**Who and why**
- For an online home-appliance brand. Its buyers want the floors of flats vacuumed and wiped in one unattended pass.
- Product: a battery-driven robot vacuum cleaner and mop that maps the rooms.

**Cleaning**
- 4,000 Pa suction; 14.4 V supply; 35 W rated power.
- At least 150 minutes on the quietest setting.
- Holds 0.4 l of dust and 100 ml of water; no dripping while parked.
- Sweeps at least 40 mm beyond its own outline.

**Getting around**
- Turns on the spot in a 380 mm gap and passes under furniture 105 mm high.
- Travels at 0.25 m/s or more and crosses 15 mm door sills.
- Maps in the dark and does not fall down stairs.
- At most 3.2 kg empty.

**Rough use**
- Touches furniture with no more than 10 N before backing off.
- Withstands a 100 N knock at the front and a 30 N push on its highest point.
- Indoor use: dust, hair, splashes, hard floors and low carpet.

**Delivery and returns**
- Sent by courier; the packed robot survives a 0.8 m drop.
- Hair jams cause most returns. Owners must be able to clear every part that catches hair without tools.
- Battery to UN 38.3, appliance to IEC 60335-2-2.

**Must fit our existing dock**
- 19 V, 1 A through two contacts under the front: centres 80 mm apart, 56.5 mm behind the front edge, 9.6 mm above the floor.

**Volume, cost and maker**
- 100,000 a year.
- Sells at 199 USD; factory cost at most 75 USD without the dock.
- Maker: a plastics moulder with a hand assembly line. No mould may have more than four side actions, and there is no soldering on the final line.

## Design

**What the brief asks of the structure**

At the 3.2 kg limit, with 100 ml of water and 150 g of dust, the robot weighs 3.45 kg, or 34 N. The worst drive case has two wheels carrying all of it over a 15 mm sill.

**Turning in a 380 mm gap**

1. *Round body, axle through its centre.* A straight front would suit a wider brush. At this width its corners would sweep a 474 mm circle (2 × 167.5 × √2). The round body sweeps 341 mm, rubbing nose included.
2. *Contents.* Dust and water sit behind the wheels. Battery, fan and board sit ahead of them, toward a front caster. This keeps the caster loaded as the container fills.
3. *Laser scanner in a turret.* A camera would allow a flat top but is blind in the dark. The turret adds 17 mm to the 77 mm body, 94 in all.
4. *A cap separate from the scanner.* It stands 1.5 mm clear of the turning head. Under 30 N its 2 mm top sags 0.4 mm with a clamped edge and 0.9 mm with a free one.

**Crossing a 15 mm sill**

5. *Swing arms.* With fixed wheels the robot would hang on its belly, which is 10 mm above the floor. Each arm lets its wheel drop 25 mm. The spring pulls 11.1 N at 36 mm above the pivot, and the wheel sits 54 mm behind it: 11.1 × 36 / 54 = 7.4 N on the floor. The upper stop carries the rest.
6. *Motor on the arm's pivot.* Its mass hardly moves and its leads need little slack.
7. *Wheel drive.* Lifting 17 N over the edge needs 17 × 28.2 mm = 0.48 N m. The brushed motor gives 8 mN m × 54.8 × 0.9³ = 0.32 N m continuously, and 0.7 N m at its rated peak. At 6,000 rpm the 68 mm wheel could do 0.39 m/s; I run it at 0.30.
8. *Teeth and bearings.* At 0.7 N m the last mesh carries 42 N. That is 42 / (5 × 0.8 × 0.3) = 35 MPa at the tooth root. The acetal pinion yields near 65, the nylon gear near 45 when damp. The axle runs in two bronze bushes.
9. *Ramps.* The bumper's underside is 17.6 mm up. Behind it the chassis, battery cover, roller guard and mop plate all have ramps. The caster's cheeks ramp down to 4 mm, so its roller climbs only that.

**Picking up and keeping the dirt**

10. *Floating roller.* The 156 mm roller hangs in a frame that moves 3 mm down and 6 up. Its motor gives 8 × 8.94 × 0.9³ = 52 mN m at about 1,060 rpm. An estimated 1.5 N on the floor at 19 mm radius needs at most 29.
11. *Side brush.* Its axis is 138.6 mm from the centre and its radius 75.5, so it reaches 44.6 mm past the buffer band. A 50:1 gearbox turns it at 179 rpm. The motor could give 73 mN m there; I rate it at 50. Three tufts dragging 0.2 N each need about 45.
12. *Air path.* Air runs from the roller through the container and filter, over a flat duct to the bought 22 W fan, and out on the left. Foam seals the container's inlet and outlet; rubber lips seal its lid.
13. *One container for both jobs.* Two exchangeable boxes would stop the robot cleaning in one pass. Its dust room is 144 × 92 × 49 mm, less 0.15 l for the filter holder.
14. *Air pump instead of a gravity drip.* A drip would run while parked. The tank's 49 mm of water makes 0.48 kPa, and the slit valves open at 1.5. The pump sends air, not water, into the container.

**Touching furniture**

15. *Sprung bumper, 4 mm of travel.* Two steel leaves push 3.0 N each at full travel and two switches 0.8 N each: 7.6 N. A hard knock lands on the shell and on five chassis lugs, not on the switches.

**Energy and wiring**

16. *Four 3.2 Ah cells.* 150 minutes at an estimated 16 W needs 40 Wh. These give 46; 2.6 Ah cells would give 37. In a 0.8 m drop stopped over 20 mm, the 210 g pack presses with about 82 N, so screws hold its cover, not clips.
17. *Plugs only.* Brush motors, switches and charging plates arrive with leads on. Brush-motor, pack and signal plugs differ in pitch. The roller motor's leads are tied to its can, so its float does not work the solder joints.

**Meeting 75 USD**

18. *Shared gears and brushed motors.* Only the fan is brushless. One cluster gear serves both wheels, the roller and the side brush. The scanner's drive is a 6:1 belt from a small motor, giving about 3 mN m against ball-bearing drag. The roller's idle end has the only ball bearing I add.

**Making**

- ABS injection mouldings for chassis, shell, ducts, housings and container: walls mostly 1.6 to 2.6 mm, 0.6° of draft.
- PC-ABS for bumper, top plate and turret cap, which take the knocks. Cap and top plate each use all four side actions.
- Glass-filled nylon for the arm covers, which carry the spring posts.
- Acetal and nylon gears, alternating in the wheel and roller trains.
- Extruded roller core with T-slots, so blades and bristles slide in.
- Stamped leaves and charging plates; cold-headed shafts; pressed rubber; die-cut foam and cloth.
- Bought: motors, fan, scanner, pump, pack, filter, sensors, switches, speaker, bushes, screws.

**Assembly and service**

1. Build wheel modules, brush unit and side gearbox on the bench.
2. Fit charging plates, floor sensors, speaker, pump and caster to the chassis.
3. Add wheel modules, switches and springs, then brush unit and side gearbox.
4. Add fan, ducts, leaves and battery contacts; then the main board and its plugs.
5. Slide in the container.
6. Fit cap, scanner and button board to the upper shell. Plug in their looped leads and close it with six screws from below.
7. Hook on the bumper, screw on its strip, drop in the buttons and snap on the top plate.
8. From below, fit battery, roller, guard, side brush and mop.

Container, filter, roller, side brush, caster and mop come out by hand. The side brush's soft hub snaps round a neck on its shaft, and a rubber bush grips the caster's axle, whose ends stand proud for a thumb to push: a screw or a pressed pin would need a tool before hair could be cleared. The battery is under two screws.

**Check against the brief**

- 380 mm gap: met, 341. 105 mm height: met, 94.
- Mass: estimated 2.85 kg; to be weighed.
- Dust 0.5 l against 0.4, water about 125 ml against 100: met. Parked tank: 0.48 against 1.5 kPa, but 4 °C of warming adds 1.4 to its sealed air (101 × 4 / 293). It needs a vent that opens when the pump stops; to be tested.
- Reach: met, 44.6 mm against 40. Speed: met, 0.30 m/s against 0.25.
- Suction: the fan is rated 4,000 Pa; to be tested through the ducts.
- 14.4 V: met, 4 × 3.6. 35 W: to be tested. Every load at its rating together draws 3.9 A, or 56 W. The fan needs its full 22 W for 4,000 Pa, which leaves 13 W for the rest. The wheel motors alone could take 14 W (2 × 0.5 A × 14.4 V), so their draw on hard floor and carpet must be measured first. The controller holds the average to 35 W by slowing the roller and side brush; whether they still sweep well enough is to be tested.
- Running time: 46 Wh / 16 W = 173 minutes; to be tested.
- 15 mm sill: to be tested. The torque suffices, but friction alone would have to reach 1.5, so the tread blocks must hook the edge.
- Mapping in the dark: the scanner brings its own light; to be tested.
- Stairs: four sensors look down at the front and sides, none behind; to be tested. Backing off could take it over an edge, so the controller lets it back only along the stretch it has just driven forward. It may leave the dock backwards after being set down by hand, so the instructions tell owners to stand the dock clear of stairs. The hazard stays open until a cliff sensor looks down behind.
- 10 N touch: 7.6 N head-on if pressed slowly; to be tested from the side. Missed at full speed: 3.45 kg at 0.30 m/s carries 0.16 J, while 7.6 N over 4 mm absorbs at most 0.03. Sensors facing ahead across the bumper's whole width must slow the robot first, to a speed still to be tested.
- 100 N knock: to be tested. The bumper strip is weakest where it narrows beside the wheel arms; a hand's pull there may bend it, so it needs a rib.
- 30 N on top: 0.9 of 1.5 mm if the top's edge stays put. It stands on four narrow posts between the windows; their give and the deck's have to be worked out, then tested.
- Splashes and low carpet: not shown. Water can run in round the buttons, which need a seal. The mop would wet carpet, so it must be made to lift.
- Hair without tools: missed. Roller, caster and side brush pull out by hand and the caster's axle pushes out, but the drive wheels do not come off by hand. A hand-released drive wheel has to be worked out and may need a wider well, and with it a shorter roller. How firmly the side brush and the caster's axle are held is to be tested.
- Drop, UN 38.3 and IEC 60335-2-2: to be tested. The pack is bought as a protected unit.
- Dock contacts: met. They are 2 × 40 = 80 mm apart, 169.5 − 113 = 56.5 behind the front edge and 10 − 0.4 = 9.6 up; charging takes 12.4 of the 19 W.
- Maker's limits: met. No mould has more than four side actions. Soldering, such as the encoder boards to the wheel motors, is done before the final line.
- 75 USD at 100,000 a year: not costed, nor are mould cavities and line hours worked out. Brushed motors, shared gears, bronze bushes and the single container serve it.

Two weak points remain. With a full tank and 150 g of dust, I estimate the centre of mass only 4 mm ahead of the axle. That leaves 34 × 4 / 114 = 1.2 N on the caster, so weight must move forward. The turret has no contact switch, so furniture between 77 and 94 mm high can wedge it. There the wheels can push with up to 2 × 0.7 / 0.034 = 41 N if the tyres grip, which misses the 10 N limit, so the cap must give way and close a switch before 10 N.

The model that follows doesn't have the forward sensors, the rear cliff sensor, the turret switch, the tank's vent, the button seal, the mop lift, the strip's rib, the shifted weight or hand-released drive wheels yet, and these hold up its release. The limits on power and on backing are software.

design.py (build123d, millimetres) builds the pieces and their assembly, and ends with product, the parts list, where each made piece names the folder of its shop programs. Its other words: bodies: what moves as one, the first standing still; joins: how the copies of a body hold; joints: a tree, each at 0 in the pose drawn; stops: copies that meet at the end of a range; couples: gears, screws, belts and cables; followers: pushed along until they touch; rolls: how it runs on the floor; springs: their two ends; cables: drawn only; order: each copy with the way it comes from, and how far; show: about six seconds of the product at work; along: threaded on before the wire is fixed; limbs: a latch, tab or flap that bends as part of its piece; yearly: how many are made in a year; spec: the ratings, loads, sizes and flows of such a product; drives: what moves each axis. Part 1 of 5:

FILE: design.py
"""Round lidar robot vacuum and mop, 335 across. +y is forward, +x is its right side."""

import math
from functools import cache

from build123d import *


# ---- Moulding, fits and screws
WALL, THIN = 2, 1.6
DRAFT, CUP_DRAFT = 0.6, 1.2
SLOPE = math.tan(math.radians(DRAFT))
PLAY = 0.3  # between mouldings that move
RUN = 0.2  # on the diameter of a moulded bearing
TIGHT = 0.24  # on the diameter, over the crush ribs or the knurl of a pressed seat
SNUG, GLUE = 0.02, 0.05  # the slight fit between the ridges or ribs of a pressed seat; the gap of a glued joint
LEAD_IN = 0.3
SIDES = (1, -1)  # right, left
# thread-forming screws: thread, head, head height, pilot, clearance hole, boss
LARGE = dict(d=2.9, head=5.5, high=2.4, pilot=2.3, hole=3.2, boss=6)
SMALL = dict(d=2.2, head=4.2, high=1.8, pilot=1.7, hole=2.5, boss=4.6)
TINY = dict(d=1.8, head=3.2, high=1.3, pilot=1.45, boss=4)
SMALL_IN_PC = SMALL | dict(pilot=1.9)  # the stiffer PC-ABS wants a wider pilot
LONG_SCREW, MEDIUM_SCREW, SHORT_SCREW, SUNK_SCREW, SWITCH_SCREW = 13, 9.5, 6.5, 8, 10

# ---- Skin
BUMPER_R, RIM_R, PLATE_R = 167.5, 165.5, 153
HEIGHT, TOP, PANEL = 94, 77, 2.5
DECK_TOP = TOP - PANEL
DECK = DECK_TOP - PANEL
SHOULDER, BEAD_EDGE, BEAD_CREST, BEAD_ROOT, BEAD_UNDER = 68.5, 73.6, 74.3, 73.4, 71.2
SHOULDER_IN = 3.5  # the chamfer round the rim
BUMPER_END, RIM_END = -1, -8.5  # the open gaps lie between them
TURRET = (0, 24)
TURRET_HOLE_R, CAP_R, CAP_FLAT_R, CAP_EDGE, CAP_BEVEL = 37.5, 36.5, 33, 3, (2.5, 1.6)
BUTTONS = {"power": (122, 21), "home": (98.5, 16)}  # y, diameter
BAND_FROM, BAND_Z, BAND_R = 19, (21, 30), 169.5
NOSE = ((166.5, 3.5), (170.5, 7.5), (170.5, 9), (165.5, 19))  # rubbing nose, right side only
WINDOWS = {"wall": (0, 35, 18), "dock": (90, 0, 40)}  # the way each looks, its offset and its width
WINDOW_Z, WINDOW_PROUD = (52.5, 64.5), 1
VENT_Y, VENT_Z, VENT_H = ((-92, -66), (-122, -96)), (30, 36, 42, 48, 54), 2.6
SLIT_W, SLIT_Z = 46, (79, 88)  # the laser's four windows

# ---- Chassis and upper shell
FLOOR = 10
FLOOR_TOP = FLOOR + 3
SILL = 20.3
SILL_TOP = SILL + WALL
SEAM, LEDGE, LIP_TOP = 46, 67, 70
BUMP, YAW = 4, 1.2  # the bumper's travel in any direction; how far it turns about its key when it is hit from the side
SET_BACK = BUMP - PLAY  # the body's front arc lies this far behind the centre
BODY_R, STEP_R, DISH_R, DISH_RIM_R = 160.5, 152, 135.5, 150.5
FRONT_END, WAIST_END = 20, 4
KEEPER_ANGLES, KEY_W = (54, 82), 2  # the two keepers hold the bumper in a V, which centres it; the key at the nose stops it creeping round
DIVIDER_Y, DIVIDER_FOOT = (134, 155), 57.5  # shades each dock receiver from the other side
TALL_WALL, RIB = 2.6, 1.6  # at the root of a standing wall, and of a rib
FLOOR_RIBS_Y, FLOOR_RIB_X, FLOOR_RIB_TOP, FRONT_RIB_Y = (-64, -88, -112), 122, 27, 113
DECK_RIBS_R, DECK_RIB_ANGLES, DECK_RIB_FOOT = (72, 126), (22, 52, 128, 158, 188, 212, 328, 352), 68
TOWERS = [(s * x, y) for x, y in ((76, 122), (149, -24), (104, -112)) for s in SIDES]
TOWER_TOP, TOWER_D, TOWER_BORE = 62, 11.6, 8
HOOKS = [(s * x, y, way) for x, y, way in ((36, 136, 90), (50, -132, -90)) for s in SIDES] + [(s * 140, y, 90 - s * 90) for y in (18, -42) for s in SIDES]
HOOK_W, HOOK_T, HOOK_BARB, HOOK_CATCH = 8, 1.3, 0.8, 66.5
CAP_SCREWS_R, CAP_SCREW_ANGLES, CAP_FOOT = 42, (90, 200, 340), 70
BUTTON_FLANGE, BUTTON_STROKE, BUTTON_PLAY = 1.2, 0.35, 0.4  # a button rests on its switch, which clicks at 0.25, with this play under the top plate
BUTTON_FOOT, BUTTON_FLOAT = DECK_TOP - 1.4, 0.7  # its flange floats in the deck, so that only the top plate guides it

# ---- Bumper
BUMPER_FOOT, BUMPER_WALL, BUMPER_LIP = SILL - 0.7, 2.2, 1.5  # its strip passes over a sill of 17
LIP_R = STEP_R + PLAY
FRONT_STEP_R = LIP_R - BUMP
STRIP_R, STRIP_SCREWS_R, STRIP_ANGLES, STRIP_BOSS_TOP = 154, 163.7, (5, 33, 61, 119, 147, 175), BAND_Z[1] - 1
FRONT_SLOT, FAR_SLOT = 0.6, 1.4  # how far the screws can slide in the strip's slots
LEAF_T, LEAF_W, LEAF_Z, LEAF_SEAT = 0.3, 8, 38, 157.2
LEAF_SCREW_X, LEAF_TAIL, LEAF_ROOT, LEAF_ARM, LEAF_TIP = 9, 5, 5, 29.9, 3
LEAF_BENDS, LEAF_BEND_R, LEAF_PRELOAD = (3, -40), 1.5, 4
BUMP_SWITCH, BUMPER_LUGS_X, STRIP_RIB_X, SWITCH_PAD_W = (58, 138.2, 30), (-58, -18, 0, 18, 58), 72, 8
# subminiature lever microswitch 13 x 6
SWITCH_L, SWITCH_H, SWITCH_T, SWITCH_BELOW, SWITCH_PITCH, SWITCH_HOLE = 12.8, 6.5, 5.8, 1.5, 6.5, 2
SWITCH_HINGE, SWITCH_REACH, SWITCH_LIFT, SWITCH_PRESSED, SWITCH_LEG, SWITCH_LEG_PITCH = (-5.4, 5.3), 10.8, 12.5, 6.1, 3.5, 5.08

# ---- Gears (module, teeth, profile shift)
PRESSURE_ANGLE, BACKLASH = 20, 0.08
PINION_1, WHEEL_1 = (0.5, 12, 0.3), (0.5, 46, -0.3)
PINION_2, WHEEL_2 = (0.6, 12, 0.3), (0.6, 49, -0.3)
PINION_3, WHEEL_3 = (0.8, 12, 0.3), (0.8, 42, -0.3)
IDLER, ROLLER_GEAR = (0.6, 41, -0.3), (0.6, 28, 0.3)
FIRST_FACES, SECOND_FACES, SIDE_FACES = (3, 4.8), (4, 5.6), (3, 3.8)  # widths of wheel and pinion
PINION_FACE, IDLER_FACE, OUTPUT_FACE = 4, 4, 5
GEAR_PIN, THRUST_R, END_PLAY = 2, 2.2, 0.2
PIN_FOOT, ARM_PIN_FOOT = -1.2, -2  # the pins are moulded into their plates this deep
GEAR_ROOM, SIDE_ROOM = 10.4, 13.3  # between plate and cover
FIRST_Z, SECOND_Z, OUTPUT_Z, PINION_Z = 2.2, 6, 0.4, 1.6
SHAFT_D, SHAFT_SQUARE, SHAFT_HEX, SHAFT_STUB, SHAFT_PLAY = 6, 4.2, 8, 4, 0.05
END_SCREW, END_THREAD, END_PILOT = 2.5, 4.6, (2.05, 6)  # M2.5, its depth, and the tap drill with its depth

# ---- Can motors: diameter, length, boss diameter and height, shaft diameter and length, screw pitch, thread, terminals
WHEEL_MOTOR = dict(d=24.4, long=30.8, boss=6.5, high=1.5, shaft=2, out=8.5, pitch=17, thread=2, tabs=3)  # size 370
ROLLER_MOTOR = dict(d=27.7, long=37.8, boss=10, high=2, shaft=2.3, out=12, pitch=16, thread=2.5, tabs=5)  # size 385
SIDE_MOTOR = dict(d=32, long=19.5, boss=6.5, high=1.5, shaft=2, out=8.5, pitch=17, thread=2, tabs=3)  # size 500
LIDAR_MOTOR = dict(d=24.4, long=12.3, boss=6, high=1.2, shaft=2, out=8, pitch=17, thread=2, tabs=2.5)  # size 300
MOTOR_KNURL, ENCODER_GAP, ENCODER_SOCKET = (3.8, 7), 1.5, 17


def both(v, middle=0):
    return middle - v, middle + v


def polar(r, angle, about=(0, 0)):
    return about[0] + r * math.cos(math.radians(angle)), about[1] + r * math.sin(math.radians(angle))


def apart(a, b):
    """Centre distance of two gears."""
    return a[0] * (a[1] + b[1]) / 2


def meshed(turn, way, driver, driven):
    """How a gear stands when its driver stands at turn and the line of centres runs along way."""
    return way + 180 + 180 / driven[1] - (turn - way) * driver[1] / driven[1]


# ---- Drive wheels. An arm is built about its pivot, x forward and z outward
WHEEL_X, WHEEL_R, WHEEL_W, HUB_R, TREAD_R, TREADS = 115, 34, 15, 29, 31.8, 20
FIRST_AT = -apart(PINION_1, WHEEL_1)
SECOND_AT = FIRST_AT - apart(PINION_2, WHEEL_2)
AXLE_AT = SECOND_AT - apart(PINION_3, WHEEL_3)
ARM_X, PIVOT_Z = 125.3, 28
ARM_RISE = math.degrees(math.asin((WHEEL_R - PIVOT_Z) / -AXLE_AT))
PIVOT_Y = -AXLE_AT * math.cos(math.radians(ARM_RISE))
ARM_DROP = 20.5  # below level: the wheel drops 25
ARM_END_R, ARM_NOSE_R, JOURNAL_R, PIVOT_PIN = 20.5, 14.5, 13.7, 4
ARM_LUGS = [(AXLE_AT - 23.2, 0), (-19, 19.5), (-19, -19.5)]
POST_W, POST_Z, POST_EYE, FINGER_X, FINGER_TOP, FINGER_W = 8, (2.7, 6.7), 36, (5, 9), 35, 5
GUSSET = ((-13.5, 14.9), (-4, 13.6), (4, 13), (12, 6.4), (13, 6.4), (4, 23), (-4, 23))  # spreads the post's load along the cover
AXLE_BUSH, STUB_BUSH, SIDE_BUSH = (6, 10, 6), (4, 8, 4), (6, 10, 10)  # sintered bronze
AXLE_JOURNAL, AXLE_SQUARE, AXLE_STUB = 7.7, 7, 6.6
WELL_X, WELL_Y, WELL_CORNER = (103.5, 141.2), (-38.5, 71.8), (3.4, 6)
ROOF = WHEEL_R + ARM_END_R  # the arm's upper stop
HUMP_R, HUMP_X = 37.5, 125.8
HOUSING_SCREWS, HOUSING_EAR = [(111, -43), (133, -43), (123, 76.5)], PIVOT_Z + 3
SPRING_X, SPRING_HOOK_Y, SPRING_D, SPRING_WIRE, SPRING_COILS = ARM_X + sum(POST_Z) / 2, -28, 7, 0.7, 46
SPRING_FREE, SPRING_LOOPS = 44, 5  # free length inside the loops, and how far they reach past blade and post together; each wheel presses with 7.4 N of its 9.8 N load
DROP_SWITCH_X = 119

# ---- Roller and its floating frame. The gearbox is built about the roller's axis, x forward and z outward
ROLLER_Y, ROLLER_Z, ROLLER_R, CORE_R, CORE_BORE = 10, 19, 19, 9, 9  # drawn just touching the floor; the frame's weight sinks the tips in by up to 2
ROW_NECK, ROW_FOOT, ROW_FOOT_R, ROW_PLAY = 1.6, 4, (6.2, 7.6), 0.1  # the T-foot of blades and bristle strips
ROLLER_X, PLUG_FLANGE, PLUG_DEPTH, DRIVE_SQUARE, DRIVE_LONG = (-80, 76), 2, 8, 6.4, 7.5
BARS_X, BAR_W, BLADE_SWEEP, PIN_DEPTH = (-29, 25), 2, 4.5, 5
TUNNEL_R, TUNNEL_X, TUNNEL_FOOT = 22.5, (-91.5, 81), 5
FRAME_PIVOT, FRAME_SINK, FRAME_FLOAT, STUB_D, STUB_END = (-32, 30), 4, 8, 6, 42  # the roller floats 3 down and 6 up
THROAT_X, THROAT_Z, MOUTH_Y, MOUTH_LIP, GASKET_W, GASKET_T = 33, (21.5, 38.5), -38.5, 3.2, 6, 10  # the foam is squeezed 32 %, give or take 12 at its edges as the frame floats
GASKET_SINK = 2  # it is drawn at its free thickness, this far into the mouth and the rest into the container
MOUTH_LEAN = (FRAME_FLOAT - FRAME_SINK) / 2 + DRAFT  # the mouth lies parallel to the container halfway through the float, so that its gasket never lifts
FRAME_LUGS_X, FRAME_LUG_END, SKIRT_X, SKIRT_END = (-44, -14), 44.5, (-83, 71), 41
CLIPS_X, CLIP_TOP, CLIP_W, CLIP_NECK, CLIP_TAB = (-60, 60), 16, 10, 5, (14, 11)
SCOOP_W, SCOOP_Y, SCOOP_TOP = 16, (-37.5, -19), 17  # room for a fingertip behind each tab
GUARD_RAMP, GUARD_OPEN = ((35, 3), (38.2, 6.2)), (-6, 24)
RUNNERS_X, RUNNER_TIP, RUNNER_TOP = (-53, TUNNEL_X[1] + WALL / 2), (52, 13.5), 14.5  # on the guard and on the gear plate: they lift the hanging frame onto a sill
RUNNER_SLOT_W, RUNNER_SLOT_END = 4, 54.5  # the runners reach into walled slots of the chassis
GUARD_PEGS_Y, GUARD_PEG_W, GUARD_PEG_TOP = both(13.5, ROLLER_Y), 6, 9  # inside the frame's left wall: they keep the guard, and the roller with it, from sliding out
SCRAPER_Y, SCRAPER_RISE, SCRAPER_W, SCRAPER_T = -0.8, 30, 10, 1
END_CAP, END_CAP_X, ROLLER_BEARING = 14, (-94, -83), (4, 9, 4)  # ball bearing 684
IDLER_WAY, CLUSTER_WAY, MOTOR_WAY = 85, 150, 180
IDLER_AT = polar(apart(ROLLER_GEAR, IDLER), IDLER_WAY)
CLUSTER_AT = polar(apart(IDLER, PINION_2), CLUSTER_WAY, IDLER_AT)
ROLLER_MOTOR_AT = polar(apart(PINION_1, WHEEL_1), MOTOR_WAY, CLUSTER_AT)
ROLLER_BOX_FEET, ROLLER_BOX_LUGS = [(-24.6, -11), (24.6, -11)], [(-17, 46), (16.5, 32)]
SOCKET_R, SOCKET_BOSS_R, SOCKET_IN = 6, 8, 3.5
ROLLER_BAY_X, ROLLER_BAY_Y, GEARBOX_BAY, COAMING, WELL_TOP = (-102, 97), (-15, 42.2), (70.5, -21), 14, 24.5
PIVOT_RIB_X, PIVOT_SCREW, PIVOT_CAP_W = 38, (47, -35), 8.8  # each cap lies in a notch of its rib, so that the screw cannot turn it off the stub
ROLLER_LEAD, ROLLER_LEAD_WAYS, TIE_X = 1.5, (20, 27), 52

# ---- Side brush. Its gearbox is built about the brush's axis with z pointing down
BRUSH_AT, BRUSH_R, BRUSH_TURN, TUFT_W = (100, 96), 75.5, 100, 4
BRUSH_HUB_R, BRUSH_HUB_Z, BRUSH_ARM_R, TUFT_ROOT, TUFT_T = 11, (5, 12.6), 30, 23, 1.6
BRUSH_NECK, BRUSH_RIDGE = (4, 1.4, 2.6), 5.2  # the shaft's neck: its diameter, and its ends above the tip; the hub's ridge snaps into it behind the square's corners
SIDE_PLATE_Z, SIDE_NECK_R = 38.3, 7
SIDE_WAYS = (-150, 95, -15)
SIDE_FIRST_AT = polar(apart(IDLER, PINION_2), SIDE_WAYS[0])
SIDE_CLUSTER_AT = polar(apart(PINION_1, WHEEL_1), SIDE_WAYS[1], SIDE_FIRST_AT)
SIDE_MOTOR_AT = polar(apart(PINION_1, WHEEL_1), SIDE_WAYS[2], SIDE_CLUSTER_AT)
SIDE_LUGS = [(16, 13), (-33.5, -4), (-17, 25.5)]
SIDE_LEVELS = (1.6, 5.1, 8.9)  # undersides of the three wheels
SIDE_JOURNAL, SIDE_SQUARE = 12.8, 4.2

# ---- Caster
CASTER_Y, CASTER_TRAIL, CASTER_R, CASTER_W, CASTER_PIN = 120, 6, 10, 16, 3
CASTER_PIN_LONG, CASTER_BUSH, CASTER_BUSH_X = 28, (2.7, 7, 2.5), 9.6  # a rubber bush in the right cheek grips the axle, which a thumb pushes out to the left
FORK_R, FORK_Z, CASTER_WELL_R, CASTER_ROOF, CASTER_SOCKET_TOP = 21, (17.5, 29), 22.5, 31, 43  # the drum ends above the chassis's ramp
FORK_SKID = 4  # the cheeks ramp down to this height, which is all that the roller has to climb
STEM_D, STEM_HEAD, STEM_TIP, STEM_GROOVE = 4, (7, 1.5), 2.2, (3.2, 0.65)
GRIP_RING = (4.7, 0.45)  # it closes into the groove to pass the socket, so the caster pulls out by hand

# ---- Lidar
LIDAR_BASE_Z, LIDAR_BASE_R, LIDAR_HEAD_Z, LIDAR_HEAD_R, LIDAR_HUB_R = (62, 64.6), 34, (65, 90.5), 31, 10
LIDAR_EARS, LIDAR_EAR_Z = [(x, y) for x in (32, -32) for y in (32, -32)], (64.4, 66.4)
BELT_D, BELT_Z, BELT_RADII, BELT_SPAN = 1.5, 67.6, (30, 5), 44  # the belt is stretched 6 %, and pulls on the motor's shaft with 1 N

# ---- Air path
FAN_AT, FAN_R, FAN_Z, FAN_EYE_R, FAN_RPM = (-40, 78), 31, (27, 44.6), 14, 28000
FAN_EARS, FAN_LUG_X, GROMMET_H = [polar(37, a) for a in (74, 138, 295)], 24, 6
EYELET_D, EYELET_LONG, EYELET_T = 3.2, 5.6, 0.4  # the screw clamps the eyelet, whose flange squeezes the grommet
SPOUT_X, SPOUT_Y = (-82.5, -62.5), 50.8
DUCT_FOOT = FRAME_PIVOT[1] + TUNNEL_R + (ROLLER_Y - FRAME_PIVOT[0]) * math.sin(math.radians(FRAME_FLOAT)) + (ROLLER_Z - FRAME_PIVOT[1]) * math.cos(math.radians(FRAME_FLOAT))  # the floating frame's upper stop
DUCT_Y, OUTLET_GASKET_T = -41.2, 5
DUCT_TOP, DUCT_MOUTH_X, DUCT_R, DUCT_KNEE, DUCT_SCREW = 59.8, (-67, -13), 18, 20, (-74, -33)
EXHAUST_PLAN = ((-60, 52.4), (-85, 52.4), (-85, 24), (-102.5, -18), (-102.5, -51), (-170, -66), (-104, -140), (-84.5, -100), (-84.5, -30), (-60, 28))
EXHAUST_FLOOR, EXHAUST_RAMP, EXHAUST_SCREW = 48, 26, (-93.5, -51)
EXHAUST_FALL, EXHAUST_R = (114, 142), RIM_R - TALL_WALL - 0.9  # between these radii its floor falls to the lowest vent; it ends at the rim

# ---- Container and mop
BIN_X, BIN_FRONT, BIN_TOP, BIN_KEEL_X, BIN_CHAMFER, BIN_OUT = 80.2, -45, 61, 74.6, 6, 130
BAY_X, BAY_Y, BAY_END, RAIL_X, BAY_TOP, BAY_GATE = 80.6, -44, -138.5, 75, 63.3, 67.7
TANK_X, TANK_Y = 66, -139  # 0.5 l of dust and 125 ml of water
INLET_X, INLET_Z, OUTLET_X, OUTLET_Z = 30, (23, 36), (-65, -15), (51, 58)
AIR_PORT, DRIPS, FILLER, FILLER_D = (73, 55), [(30, -146), (-30, -146)], (-34, -150), 9
VALVE_HOLE, VALVE_FLANGE = 2.6, (4.6, 0.8)
SPIGOT_R, SPIGOT_LONG, NOZZLE_R, NOZZLE_BARB = 3.7, 7, 4.8, (9, 7)  # the air port is sealed round a spigot, so the latch's play does not open it
DIRECTOR, PLUG_TAB, TETHER, TETHER_PEG = (0.8, 0.4), (16, 8, 4), 14, 3
FLAP_X, FLAP_Z, FLAP_T, FLAP_LIFT = 33, (20.5, 45), 0.5, 70
HOLDER_L, HOLDER_W, FILTER_Z, FILTER_GAP, FILTER_SEAL = 114, 54, (41, 51), 1.5, (1.9, 2.5)  # the holder is bonded into the front left corner
FILTER_X = both(HOLDER_L / 2, WALL + THIN + GLUE + HOLDER_L / 2 - BIN_X)
FILTER_Y = both(HOLDER_W / 2, BIN_FRONT - WALL - THIN - GLUE - HOLDER_W / 2)
SEAL_T, SEAL_SQUEEZE, SEAL_CREST, SEAL_FOOT, SEAL_SEAT = 1.4, 0.35, BIN_TOP - 2, BIN_TOP - 2.8, (2.4, 3.6)
FILTER_GRIP = (26, 59.5)
LID_AXIS, LID_EARS_X, KNUCKLE_R, KNUCKLE_W, LID_PIN, LID_OPEN = (-141.4, 65.3), (42, -56), 2, 4, 1.5, 180.7
CATCH_X, CATCH_W, CATCH_Y, CATCH_Z, CATCH_END, CATCH_BARB, CATCH_BEND = 15, 10, (-43.6, -42.2), 48.5, 44, 0.7, 5.5
LATCH_X, LATCH_Y, LATCH_FOOT, LATCH_STROKE, LATCH_PAD_X, LATCH_HOOK = 14.5, (-154.8, -149), 38, 3, 10.5, (6, 65.4)
LATCH_SPRING_Y, LATCH_SEAT, LATCH_PLAY = -158.6, 22, 0.12
MOP_R, MOP_FRONT, MOP_X, MOP_Z, MOP_PEGS, PEG_D = 158, -58, 125, (4, 6), [(55, -100), (-55, -100)], 7
PEG_BUSH = (6.6, 10, 4)
CLOTH_T, TAPE_T, TAPES_Y = 4, 1, (-86, -122)  # with its tapes the cloth is 1 thicker than its room, so it presses on the floor; the tapes are drawn sunk into it
MOP_NOSE, GUTTER_W, GUTTER_Y, OUTLETS_X = ((-57.6, 1.5), (-46, 9.3)), 3, -67, {20: 1.5, 60: 2, 100: 2.5}  # the further an outlet lies from its drip, the wider it is
PUMP_AT, PUMP_D, PUMP_H, PUMP_SLEEVE = (93, -38), 13, 27, (12.7, 16, 11)

# ---- Electrics
PACK_X, PACK_Y, PACK_TOP, CELL_D, PACK_SLEEVE = (-4, 68), (46, 85.4), 50.6, 18.4, 0.2  # four 18650 cells, two by two
PACK_KEY = (64.5, 75, 30)  # a rib in the bay that enters a slot in the pack's cap: its edge, its y, its lower end
PACK_COVER_X, PACK_COVER_Y, PACK_SCREWS = (-15, 79), (44, 87.4), [(-10, 52), (74, 74)]
PACK_PLUG, PACK_PLUG_SIZE, PACK_PLUG_SEAT, PACK_PLUG_PITCH, PACK_PAD = (44, 51), (12, 6), PACK_TOP + 6, 18, (56, 30, 2)  # sprung contacts in the bay's roof; foam on the cover
SKIDS_X, SKID_FOOT = (-3, 30), 6
CONTACTS, CONTACT_W, CONTACT_T, CONTACT_TAB, CONTACT_FOLD, CONTACT_RELIEF, CONTACT_CORNER = [(40, 113), (-40, 113)], 18, 0.4, 6, 2, 0.6, 1.5
CONTACT_NOTCH_W, CONTACT_NOTCH_OUT = 3, 2  # ahead of each front slot: the plate's lead and its crimp come through here with the tab
CLIFFS = [(36, 139, 0), (-36, 139, 180), (146.3, 24, 90), (-146.3, 24, 90)]  # x, y, turn
SENSOR_SIZE, SENSOR_TAB, CLIFF_Z, WALL_SENSOR = (16, 7, 10), 12.5, SILL + 0.2, (148.5, 33, 52)
SENSOR_KEY_W, SENSOR_KEY_H = 6, 3  # a rib beside each front cliff sensor and the wall sensor keeps it from turning with its screw
SPEAKER_AT, SPEAKER_D, SPEAKER_H = (-87, 85), 28, 5
BOARD_Z, BOARD_T = 55, 1.6
BOARD_PLAN = ((-84, 70), (-62, 70), (-62, 97.5), (-18, 97.5), (-18, 64), (66, 64), (66, 116), (56, 128), (22, 141), (-22, 141), (-56, 128), (-68, 113), (-84, 113))
RECEIVER_X, RECEIVER_Y = 5, 136  # each dock receiver sees 28 degrees to its own side and 14 past the divider
BOARD_SCREWS, BOARD_RESTS = [(-71, 110), (-54, 112), (54, 114), (48, 92), (-8, 92)], [(2, 76), (52, 76)]
KEYS_Z, KEYS_T, KEYS_X, KEYS_Y, KEYS_SCREWS = 64.8, 1.2, (-20, 32), (88, 131), [(s * 15.5, y) for y in (101, 122) for s in SIDES]
TACT_W, TACT_BODY, TACT_H, TACT_D = 6, 3.5, 5, 3.5
SOCKET_PITCH, SOCKET_DEPTH, SOCKET_H, SOCKET_WING, SOCKET_BACK, PLUG_OUT = 2, 6, 5.5, 2.9, 0.9, 2.5  # JST PH, side entry
MOTOR_SOCKET = dict(pitch=2.5, depth=7, high=6.1, wing=2.45)  # JST XH, side entry: no 5 V plug fits it
PACK_SOCKET, PACK_SOCKET_LEGS = dict(pitch=3.96, depth=13, high=8.5, wing=1.95), (13.4, 1.7)  # JST VH, side entry; its legs' distance from the mouth, and their holes
# name: its kind, its place on the board's edge, the way it faces; only the side sensors have 5 ways, so their plugs fit no socket of the motor rail
SOCKETS = {
    "lidar": ("Socket 4", (-9.5, 64), -90), "lidar motor": ("Socket 2", (2.2, 64), -90), "roller": ("Motor socket", (12, 64), -90), "battery": ("Socket 3", (24.8, 64), -90), "keys": ("Socket 4", (39.5, 64), -90), "right wheel": ("Socket 6", (55.5, 64), -90),
    "pump": ("Socket 2", (66, 79.5), 0), "side brush": ("Motor socket", (66, 89), 0), "right sensors": ("Socket 5", (66, 101.5), 0),
    "left wheel": ("Socket 6", (-73, 70), -90), "fan": ("Socket 4", (-84, 87.5), 180), "left sensors": ("Socket 5", (-84, 102), 180),
    "right front": ("Socket 8", (39, 134.5), 69), "left front": ("Socket 8", (-39, 134.5), 111),
}
KEYS_SOCKET = ("Socket 4", (23, 88), -90)


# ---- Sketches and features that the pieces share
def outline(*corners, r=0):
    with BuildSketch() as plan:
        Polygon(*corners, align=None)
        if r:
            fillet(plan.vertices(), r)
    return plan.sketch


def slab(xs, ys, r=0):
    (x0, x1), (y0, y1) = sorted(xs), sorted(ys)
    return outline((x0, y0), (x1, y0), (x1, y1), (x0, y1), r=r)


def discs(r, *places):
    with BuildSketch() as plan:
        with Locations(*(places or [(0, 0)])):
            Circle(r)
    return plan.sketch


def hull(*rounds):
    """The outline of a band round circles ((x, y), r), given counter-clockwise."""
    ways = [math.degrees(math.atan2(q[1] - p[1], q[0] - p[0]) - math.acos((r - s) / math.dist(p, q))) for (p, r), (q, s) in zip(rounds, rounds[1:] + rounds[:1])]
    with BuildSketch() as plan:
        with BuildLine():
            for k, (p, r) in enumerate(rounds):
                q, s = rounds[(k + 1) % len(rounds)]
                CenterArc(p, r, ways[k - 1], (ways[k] - ways[k - 1]) % 360)
                Line(polar(r, ways[k], p), polar(s, ways[k], q))
        make_face()
    return plan.sketch


def inset(sketch, by):
    with BuildSketch() as plan:
        add(sketch)
        offset(amount=-by, kind=Kind.INTERSECTION)
    return plan.sketch


def joined(*sketches, less=(), within=None):
    with BuildSketch() as plan:
        for sketch in sketches:
            add(sketch)
        for sketch in less:
            add(sketch, mode=Mode.SUBTRACT)
        if within:
            add(within, mode=Mode.INTERSECT)
    return plan.sketch


def regular(across_flats, count):
    with BuildSketch() as plan:
        RegularPolygon(across_flats / 2, count, major_radius=False, rotation=45 if count == 4 else 0)
    return plan.sketch


def prism(sketch, start, end, taper=DRAFT, plane=Plane.XY):
    """The sketch, laid at start and extruded to end, narrowing by its draft."""
    base, way, solids = plane.offset(start), plane.z_dir * math.copysign(1, end - start), []
    for face in sketch.faces():
        with BuildPart() as body:
            extrude(base * face, abs(end - start), dir=way)
            if taper:
                draft([f for f in body.faces() if abs(f.normal_at().dot(way)) < 0.5], Plane(base.origin, z_dir=way), taper)
        solids += body.solids()
    return solids


def pad(*args, **words):
    add(prism(*args, **words))


def pocket(*args, **words):
    add(prism(*args, **words), mode=Mode.SUBTRACT)


def turned(*profile, about=(0, 0)):
    """Points (r, z) revolved about an upright axis. A point with a third value is the middle of an arc."""
    with BuildPart() as body:
        with BuildSketch(Plane.XZ):
            with BuildLine():
                ring = [*profile, profile[0]]
                for k, (a, b) in enumerate(zip(ring, ring[1:])):
                    if len(b) == 3:
                        ThreePointArc(a, b[:2], ring[k + 2])
                    elif len(a) == 2:
                        Line(a, b)
            make_face()
        revolve(axis=Axis.Z)
    return Pos(*about) * Rot(0, 0, -90) * body.part


def bore(d, mouth, end, taper=0.0):
    """The room of a hole with a lead-in."""
    way = math.copysign(1, end - mouth)
    return turned((0, mouth), (d / 2 + LEAD_IN, mouth), (d / 2, mouth + way * LEAD_IN), (d / 2 - taper * abs(end - mouth), end), (0, end))


def drill(d, mouth, end, *places, taper=0.0):
    with Locations(*(places or [(0, 0)])):
        add(bore(d, mouth, end, taper), mode=Mode.SUBTRACT)


def seat(d, mouth, end, at=(0, 0)):
    """A drafted seat with a shoulder, whose six crush ribs grip and centre what is pressed in."""
    way = math.copysign(1, end - mouth)
    drill(d + SNUG + 2 * SLOPE * abs(end - mouth), mouth, end, at, taper=SLOPE)
    tip, root = (d - TIGHT) / 2, d / 2 + LEAD_IN
    pad(joined(*[Pos(*at) * Rot(0, 0, 60 * k + 15) * outline((tip, -0.1), (root, -0.5), (root, 0.5), (tip, 0.1)) for k in range(6)]), mouth + way * 2 * LEAD_IN, end, taper=0)


def bosses(screw, root, end, *places):
    pad(discs(screw["boss"] / 2 + SLOPE * abs(end - root), *places), root, end)


def pilots(screw, mouth, end, *places):
    drill(screw["pilot"], mouth, end, *places, taper=SLOPE)


def countersinks(top, way, *places, wall=WALL):
    """For the small countersunk screw, through one wall from top along way."""
    head, hole = SMALL["head"] / 2 + 0.1, SMALL["hole"] / 2
    with Locations(*places):
        add(turned((0, top), (head, top), (head, top + way * 0.1), (hole, top + way * (0.1 + head - hole)), (hole, top + way * wall), (0, top + way * wall)), mode=Mode.SUBTRACT)


def sunk_slots(top, way, travel, toward, *places):
    """Countersinks that are drawn out into slots, which all point toward one place."""
    head, hole = SMALL["head"] / 2 + 0.1, SMALL["hole"] / 2
    land, throat = top + way * 0.1, top + way * (0.1 + head - hole)
    for r, start, end, taper in ((head, top, land, 0), (head, land, throat, 45), (hole, throat, top + way * WALL, 0)):
        with BuildSketch() as plan:
            for x, y in places:
                with Locations((x, y)):
                    SlotCenterToCenter(travel, 2 * r, rotation=math.degrees(math.atan2(toward[1] - y, toward[0] - x)))
        pocket(plan.sketch, start, end, taper=taper)


def mirrored(places):
    return [(s * x, y) for s in SIDES for x, y in places]


def chord(r, v):
    return math.sqrt(r * r - v * v)


FRONT = Plane((0, 0, 0), x_dir=(1, 0, 0), z_dir=(0, -1, 0))  # sketches in x and z; levels count toward the rear
SIDE = Plane.YZ  # sketches in y and z; levels count to the right
FAR = 200


# ---- Body
def body_plan(less=0.0):
    """The body seen from above: a front arc behind the bumper, a waist at each gap, and the rear rim."""
    front_r, rear_r, waist, step = BODY_R - less, RIM_R - less, PLATE_R - less, RIM_END - less
    front, rear = chord(front_r, FRONT_END + less / 4 + SET_BACK), chord(rear_r, step)
    with BuildSketch() as plan:
        with BuildLine():
            ThreePointArc((front, FRONT_END + less / 4), (0, front_r - SET_BACK), (-front, FRONT_END + less / 4))
            ThreePointArc((-rear, step), (0, -rear_r), (rear, step))
            for s in SIDES:
                Polyline((s * front, FRONT_END + less / 4), (s * waist, WAIST_END + less / 4), (s * waist, step), (s * rear, step))
        make_face()
    return plan.sketch


def well_plan(s=1):
    (x0, x1), (y0, y1), (dx, dy) = WELL_X, WELL_Y, WELL_CORNER
    corners = [(s * x, y) for x, y in ((x0, y0), (x1, y0), (x1, y1 - dy), (x1 - dx, y1), (x0, y1))]
    return outline(*corners[::s], r=2.6)


def runner_slots(more=0.0):
    return joined(*[slab(both(RUNNER_SLOT_W / 2 + more, x), (ROLLER_BAY_Y[1] - 0.5, RUNNER_SLOT_END + more)) for x in RUNNERS_X])


def notch(middle, width, foot, top):
    """A drafted notch that opens toward top."""
    flare = abs(top - foot) * SLOPE * 2
    corners = [(middle - width / 2, foot), (middle + width / 2, foot), (middle + width / 2 + flare, top), (middle - width / 2 - flare, top)]
    return outline(*(corners if top > foot else corners[::-1]))


def saddle(middle, level, r, top):
    """A half-round seat that opens toward top."""
    way = math.copysign(1, top - level)
    with BuildSketch() as plan:
        with BuildLine():
            a, b = (middle - r, level - way * 0.3), (middle + r, level - way * 0.3)
            ThreePointArc(a, (middle, level - way * r), b)
            Polyline(b, (b[0] + 2 * SLOPE * abs(top - level), top), (a[0] - 2 * SLOPE * abs(top - level), top), a)
        make_face()
    return plan.sketch


def sensor_screw(x, y, turn):
    return polar(-SENSOR_TAB, turn, (x, y))


def switch_screw(x, y, z):
    return x - math.copysign(SWITCH_PITCH / 2, x), y


def switch_mount(x, y, z, root):
    """A pin for the switch's outer hole, and a boss for the screw in its inner one."""
    screw = switch_screw(x, y, z)
    pad(discs((SWITCH_HOLE - 0.15) / 2, (2 * x - screw[0], y)), z, z + 3, taper=0)
    bosses(TINY, *((root, z) if z - root > SUNK_SCREW else (z, root)), screw)
    pilots(TINY, z, z + SWITCH_T - SWITCH_SCREW - 0.8, screw)


FRONT_CENTRE = (0, -SET_BACK)
SIDE_SCREWS = [(BRUSH_AT[0] + x, BRUSH_AT[1] - y) for x, y in SIDE_LUGS]
FAN_SCREWS = [(FAN_AT[0] + x, FAN_AT[1] + y) for x, y in FAN_EARS]
FAN_SEAT = FAN_Z[0] - (GROMMET_H - WALL) / 2
CLIFF_SCREWS = [sensor_screw(*cliff) for cliff in CLIFFS]
CLIFF_SEAT = CLIFF_Z + SENSOR_SIZE[2] - WALL
WALL_SENSOR_SCREW = (WALL_SENSOR[0] - 2.5, WALL_SENSOR[1] + SENSOR_TAB)
PIVOT_TOP = FRAME_PIVOT[1] + (STUB_D + RUN) / 2
PACK_PLUG_SCREWS = [(x, PACK_PLUG[1]) for x in both(PACK_PLUG_PITCH / 2, PACK_PLUG[0])]
PACK_WINDOW = slab(*[both(size / 2 + RUN, at) for size, at in zip(PACK_PLUG_SIZE, PACK_PLUG)])
STRIP_SCREWS = [polar(STRIP_SCREWS_R, a) for a in STRIP_ANGLES]
BOSS_GROOVE_R, BOSS_GROOVES = 4.6, mirrored([(STRIP_SCREWS[1][0] - 0.4, STRIP_SCREWS[1][1] - 3.6)])  # room for the bumper's middle bosses
CONTACT_SLOTS = [(x, v) for x, y in CONTACTS for v in both(CONTACT_W / 2 - CONTACT_T / 2, y)]

@cache
def make_chassis():
    root = FLOOR + 0.5
    pack_room = slab(PACK_X, PACK_Y, 2)
    pack_cover = slab(PACK_COVER_X, PACK_COVER_Y, 4)
    with BuildPart() as chassis:
        # the dish and its front wall
        pad(body_plan(), FLOOR, SILL_TOP, taper=0)
        add(turned((0, FLOOR_TOP), (DISH_R - 0.6, FLOOR_TOP), (DISH_RIM_R - 0.9, SILL_TOP), (0, SILL_TOP), about=FRONT_CENTRE), mode=Mode.SUBTRACT)
        pad(joined(discs(BODY_R, FRONT_CENTRE), less=[discs(BODY_R - 2.3, FRONT_CENTRE)], within=slab(both(FAR), (FRONT_END + 2.3, FAR))), SILL_TOP, SEAM)
        pad(joined(discs(BOSS_GROOVE_R + WALL, *BOSS_GROOVES), within=discs(BODY_R - 1, FRONT_CENTRE)), SILL_TOP, SEAM)
        # standing walls: wheel wells, container bay, battery bay, caster well, front wall of the roller well, finger scoops
        for s in SIDES:
            pad(well_plan(s), root, PIVOT_Z)
        pad(joined(slab(both(BAY_X + TALL_WALL + 0.2), (BAY_END, BAY_Y + TALL_WALL + 0.2)), less=[slab(both(BAY_X), (-FAR, BAY_Y))]), root, BEAD_UNDER - 0.2)
        pad(inset(pack_cover, -WALL), root, COAMING, taper=0)
        pad(joined(slab(both(-SKIRT_X[0]), (ROLLER_BAY_Y[1] - 0.5, ROLLER_BAY_Y[1] + TALL_WALL)), runner_slots(THIN)), root, WELL_TOP)
        pad(joined(*[slab(both(SCOOP_W / 2 + 1.9, x), (SCOOP_Y[0] - 1.9, SCOOP_Y[1])) for x in CLIPS_X]), root, SCOOP_TOP + WALL)
        pad(inset(pack_room, -WALL), root, PACK_TOP + WALL)
        pad(discs(CASTER_WELL_R + WALL, (0, CASTER_Y)), root, CASTER_ROOF + WALL)
        pad(discs(STEM_D / 2 + 2.4, (0, CASTER_Y)), CASTER_ROOF, CASTER_SOCKET_TOP)
        # ribs, and the lip that centres the upper shell
        lip = RIM_R - TALL_WALL - RUN
        for s in SIDES:
            ribs = [slab((s * (BAY_X + 1), s * FAR), both(RIB / 2, y)) for y in FLOOR_RIBS_Y] + [slab(both(RIB / 2, s * FLOOR_RIB_X), (-FAR, WELL_Y[0] + 1))]
            pad(joined(*ribs, discs(lip) - discs(lip - WALL), within=discs(lip) & slab((s * (BAY_X + 1), s * FAR), (-FAR, WELL_Y[0] + 1))), root, FLOOR_RIB_TOP)
            pad(slab((s * CASTER_WELL_R, s * (TOWERS[0][0] - 10)), both(RIB / 2, FRONT_RIB_Y)), root, SILL_TOP)
        # towers, posts and bosses
        pad(discs(TOWER_D / 2, *TOWERS), root, TOWER_TOP)
        bosses(LARGE, root, PIVOT_Z, *mirrored(HOUSING_SCREWS))
        bosses(LARGE, root, PIVOT_TOP, *mirrored([PIVOT_SCREW]))
        bosses(LARGE, root, SIDE_PLATE_Z - WALL, *SIDE_SCREWS)
        bosses(SMALL, root, FAN_SEAT, *FAN_SCREWS)
        bosses(SMALL, root, BOARD_Z, *BOARD_SCREWS)
        bosses(SMALL, root, DUCT_FOOT, DUCT_SCREW)
        bosses(SMALL, root, EXHAUST_FLOOR, EXHAUST_SCREW)
        bosses(SMALL, root, CLIFF_SEAT, *CLIFF_SCREWS)
        bosses(SMALL, root, WALL_SENSOR[2], WALL_SENSOR_SCREW)
        beside = (SENSOR_SIZE[1] + RIB) / 2 + PLAY  # from a sensor's middle to that of its key
        pad(joined(*[slab(both(SENSOR_KEY_W / 2, x), both(RIB / 2, y - beside)) for x, y, _ in CLIFFS[:2]]), root, CLIFF_Z + SENSOR_KEY_H)
        x, y, z = WALL_SENSOR
        pad(slab(both(TALL_WALL / 2, x - beside), (y, y + SENSOR_KEY_W)), root, z + SENSOR_KEY_H)
        pad(slab(both(TALL_WALL / 2, x - beside), (y, WALL_SENSOR_SCREW[1])), root, z)  # a web ties this key to the boss
        bosses(SMALL, root, FLOOR + SUNK_SCREW + WALL, *PACK_SCREWS)
        bosses(SMALL, PACK_TOP + 1, PACK_PLUG_SEAT, *PACK_PLUG_SCREWS)
        pad(discs(1.5, *BOARD_RESTS), PACK_TOP + 1, BOARD_Z)
        for s in SIDES:
            x, y, z = BUMP_SWITCH
            pad(slab(both(SWITCH_L / 2 - 0.5, s * x), both(1.5, y)), root, z)
            switch_mount(s * x, y, z, root)
            pad(slab(both(2.3, s * LEAF_SCREW_X), (LEAF_SEAT - 8.5, LEAF_SEAT - 1.5)), root, SEAM - 2)
            pad(slab(both(LEAF_ROOT - 0.5, s * LEAF_SCREW_X), (SILL - 1, SEAM - 2)), 2 - LEAF_SEAT, -LEAF_SEAT, taper=0, plane=FRONT)
        pad(discs(SPEAKER_D / 2 + THIN + 0.1, SPEAKER_AT), root, FLOOR_TOP + 4)
        pad(discs(PUMP_SLEEVE[1] / 2 + THIN, PUMP_AT), root, FLOOR_TOP + 12)
        # rooms and openings
        for s in SIDES:
            pocket(inset(well_plan(s), WALL - 0.1), PIVOT_Z + 0.5, FLOOR - 1)
            pocket(saddle(PIVOT_Y, PIVOT_Z, JOURNAL_R + RUN / 2, SEAM), s * (WELL_X[0] - 1), s * (WELL_X[0] + 4), taper=0, plane=SIDE)
            pocket(saddle(PIVOT_Y, PIVOT_Z, (PIVOT_PIN + RUN) / 2, SEAM), s * (WELL_X[1] - 4), s * (WELL_X[1] + 0.5), taper=0, plane=SIDE)
            pocket(notch(s * BUMP_SWITCH[0], SWITCH_L + 5, BUMP_SWITCH[2], SEAM + 1), -BUMP_SWITCH[1] - 1.6, -FAR, taper=0, plane=FRONT)
        pocket(joined(slab(ROLLER_BAY_X, ROLLER_BAY_Y, 3), slab((GEARBOX_BAY[0], ROLLER_BAY_X[1]), (GEARBOX_BAY[1], 0), 2), runner_slots()), WELL_TOP + 1, FLOOR - 1)
        pocket(joined(*[slab(both(SCOOP_W / 2, x), (SCOOP_Y[0], 0), 3) for x in CLIPS_X]), FLOOR, SCOOP_TOP)
        for x in FRAME_LUGS_X:  # the brush frame's lower stop
            pocket(notch(x, 9, COAMING, SEAM), 1 - ROLLER_BAY_Y[1], -ROLLER_BAY_Y[1] - TALL_WALL - 0.5, taper=0, plane=FRONT)
        pocket(discs(BOSS_GROOVE_R, *BOSS_GROOVES), SEAM, SILL - 1)
        pocket(slab(both(BAY_X + 0.1), (-FAR, BAY_Y + 0.1)), FLOOR - 1, SILL)
        pocket(slab(both(RAIL_X), (-FAR, BAY_Y - 0.1)), FLOOR - 1, SILL_TOP, taper=0)
        pad(joined(slab(both(BAY_X + 1), (-FAR, BAY_Y + 1)), less=[slab(both(RAIL_X), both(FAR))], within=discs(RIM_R - 5)), SILL, SILL_TOP, taper=0)  # rails
        mouths = (OUTLET_X[0] - 6, PIVOT_RIB_X - 1)
        pocket(notch(sum(mouths) / 2, mouths[1] - mouths[0], COAMING, TOP), 1 - BAY_Y, -BAY_Y - TALL_WALL - 1, taper=0, plane=FRONT)
        for s in SIDES:  # the brush frame's pivots, each with a notch for its cap
            pad(slab((s * PIVOT_RIB_X, s * (PIVOT_RIB_X + 3)), (BAY_Y + 1, FRAME_PIVOT[0] + 7)), root, PIVOT_TOP + WALL)
            pocket(saddle(*FRAME_PIVOT, (STUB_D + RUN) / 2, SEAM), s * (PIVOT_RIB_X - 1), s * (PIVOT_RIB_X + 4), taper=0, plane=SIDE)
            pocket(notch(PIVOT_SCREW[1], PIVOT_CAP_W + RUN, PIVOT_TOP, PIVOT_TOP + WALL + 1), s * (PIVOT_RIB_X - 1), s * (PIVOT_RIB_X + 4), taper=0, plane=SIDE)
        pocket(saddle(*AIR_PORT, NOZZLE_R, TOP), 1 - BAY_Y, -BAY_Y - TALL_WALL - 1, taper=0, plane=FRONT)
        pocket(pack_cover, FLOOR, FLOOR + WALL, taper=0)
        pocket(pack_room, root, PACK_TOP)
        pad(slab((PACK_KEY[0], PACK_X[1] + 0.5), both(0.9, PACK_KEY[1])), PACK_TOP + 0.5, PACK_KEY[2])
        pocket(PACK_WINDOW, PACK_TOP, PACK_TOP + WALL, taper=0)
        pocket(discs(CASTER_WELL_R, (0, CASTER_Y)), FLOOR, CASTER_ROOF)
        drill(STEM_D + RUN, CASTER_ROOF, CASTER_SOCKET_TOP, (0, CASTER_Y))
        drill(2 * SIDE_NECK_R + 1, SILL_TOP, FLOOR - 1, BRUSH_AT, taper=SLOPE)
        pocket(discs(TOWER_BORE / 2, *TOWERS), FLOOR, TOWER_TOP - WALL)
        drill(LARGE["hole"], TOWER_TOP - WALL, TOWER_TOP, *TOWERS)
        for x, y, turn in CLIFFS:
            pocket(Pos(x, y) * Rot(0, 0, turn) * slab(both(SENSOR_SIZE[0] / 2 + PLAY), both(SENSOR_SIZE[1] / 2 + PLAY)), SILL_TOP, FLOOR)
        lead_ways = [slab(both(CONTACT_NOTCH_W / 2, x), (y, y + CONTACT_NOTCH_OUT)) for x, y in CONTACT_SLOTS[1::2]]
        pocket(joined(*[slab(both(CONTACT_TAB / 2 + 0.2, x), both(0.6, y)) for x, y in CONTACT_SLOTS], *lead_ways), FLOOR, FLOOR_TOP, taper=0)
        drill(SPEAKER_D + RUN, FLOOR_TOP + 4, FLOOR_TOP + 1, SPEAKER_AT)
        pocket(discs(SPEAKER_D / 2 - 2, SPEAKER_AT), FLOOR_TOP + 1, FLOOR_TOP, taper=0)
        pocket(discs(1.4, SPEAKER_AT, *[polar(r, 360 * k / n, SPEAKER_AT) for r, n in ((4.8, 6), (9.6, 12)) for k in range(n)]), FLOOR, FLOOR_TOP, taper=0)
        drill(PUMP_SLEEVE[1] - 0.2, FLOOR_TOP + 12, FLOOR_TOP, PUMP_AT, taper=SLOPE)
        # pilot holes
        pilots(LARGE, PIVOT_Z, HOUSING_EAR - MEDIUM_SCREW - 1, *mirrored(HOUSING_SCREWS))
        pilots(LARGE, PIVOT_TOP, PIVOT_TOP - 14, *mirrored([PIVOT_SCREW]))
        pilots(LARGE, SIDE_PLATE_Z - WALL, SIDE_PLATE_Z - 16, *SIDE_SCREWS)
        for top, places in ((FAN_SEAT, FAN_SCREWS), (BOARD_Z, BOARD_SCREWS), (DUCT_FOOT, [DUCT_SCREW]), (EXHAUST_FLOOR, [EXHAUST_SCREW]), (WALL_SENSOR[2], [WALL_SENSOR_SCREW])):
            pilots(SMALL, top, top - 9, *places)
        pilots(SMALL, CLIFF_SEAT, CLIFF_SEAT - 5.2, *CLIFF_SCREWS)
        pilots(SMALL, PACK_PLUG_SEAT, PACK_PLUG_SEAT - 5.1, *PACK_PLUG_SCREWS)
        pilots(SMALL, FLOOR + WALL, FLOOR + SUNK_SCREW + 0.7, *PACK_SCREWS)
        with Locations(*[Location((s * LEAF_SCREW_X, LEAF_SEAT, LEAF_Z), (-90, 0, 0)) for s in SIDES]):
            add(bore(SMALL["pilot"], 0, -7), mode=Mode.SUBTRACT)
        # the ramp round the underside, which lifts the robot onto thresholds
        add(turned((DISH_R, FLOOR), (DISH_R, 0), (FAR, 0), (FAR, SILL), (DISH_RIM_R, SILL), about=FRONT_CENTRE), mode=Mode.SUBTRACT)
        # the bumper's strip lands on these lugs, so that a low knock cannot crush the switches
        lugs = [slab(both(5, x), (0, FAR)) for x in BUMPER_LUGS_X]
        pad(joined(*lugs, less=[discs(DISH_RIM_R - 4.8, FRONT_CENTRE), discs(CASTER_WELL_R + 0.4, (0, CASTER_Y))], within=discs(STRIP_R - 0.05, (0, -BUMP))), SILL + 0.3, BUMPER_FOOT - WALL)
    return chassis.part


def bead(inner, outer):
    """The room above the crowned rim and its chamfer."""
    top = outer - SHOULDER_IN
    return turned((inner, BEAD_ROOT), (top - 4.5, BEAD_CREST, "arc"), (top, BEAD_EDGE), (outer, SHOULDER - 1), (FAR, SHOULDER - 1), (FAR, HEIGHT), (inner, HEIGHT))


def vent_rooms(s):
    return prism(joined(*[slab(ys, both(VENT_H / 2 + 0.3, z), 1.2) for ys in VENT_Y for z in VENT_Z]), s * (RIM_R - 5), s * (RIM_R - 62), plane=SIDE)


CAP_SCREWS = [polar(CAP_SCREWS_R, a, TURRET) for a in CAP_SCREW_ANGLES]
LIDAR_SCREWS = [(TURRET[0] + x, TURRET[1] + y) for x, y in LIDAR_EARS]
HOOK_PLACES = [Location((x, y), way) for x, y, way in HOOKS]
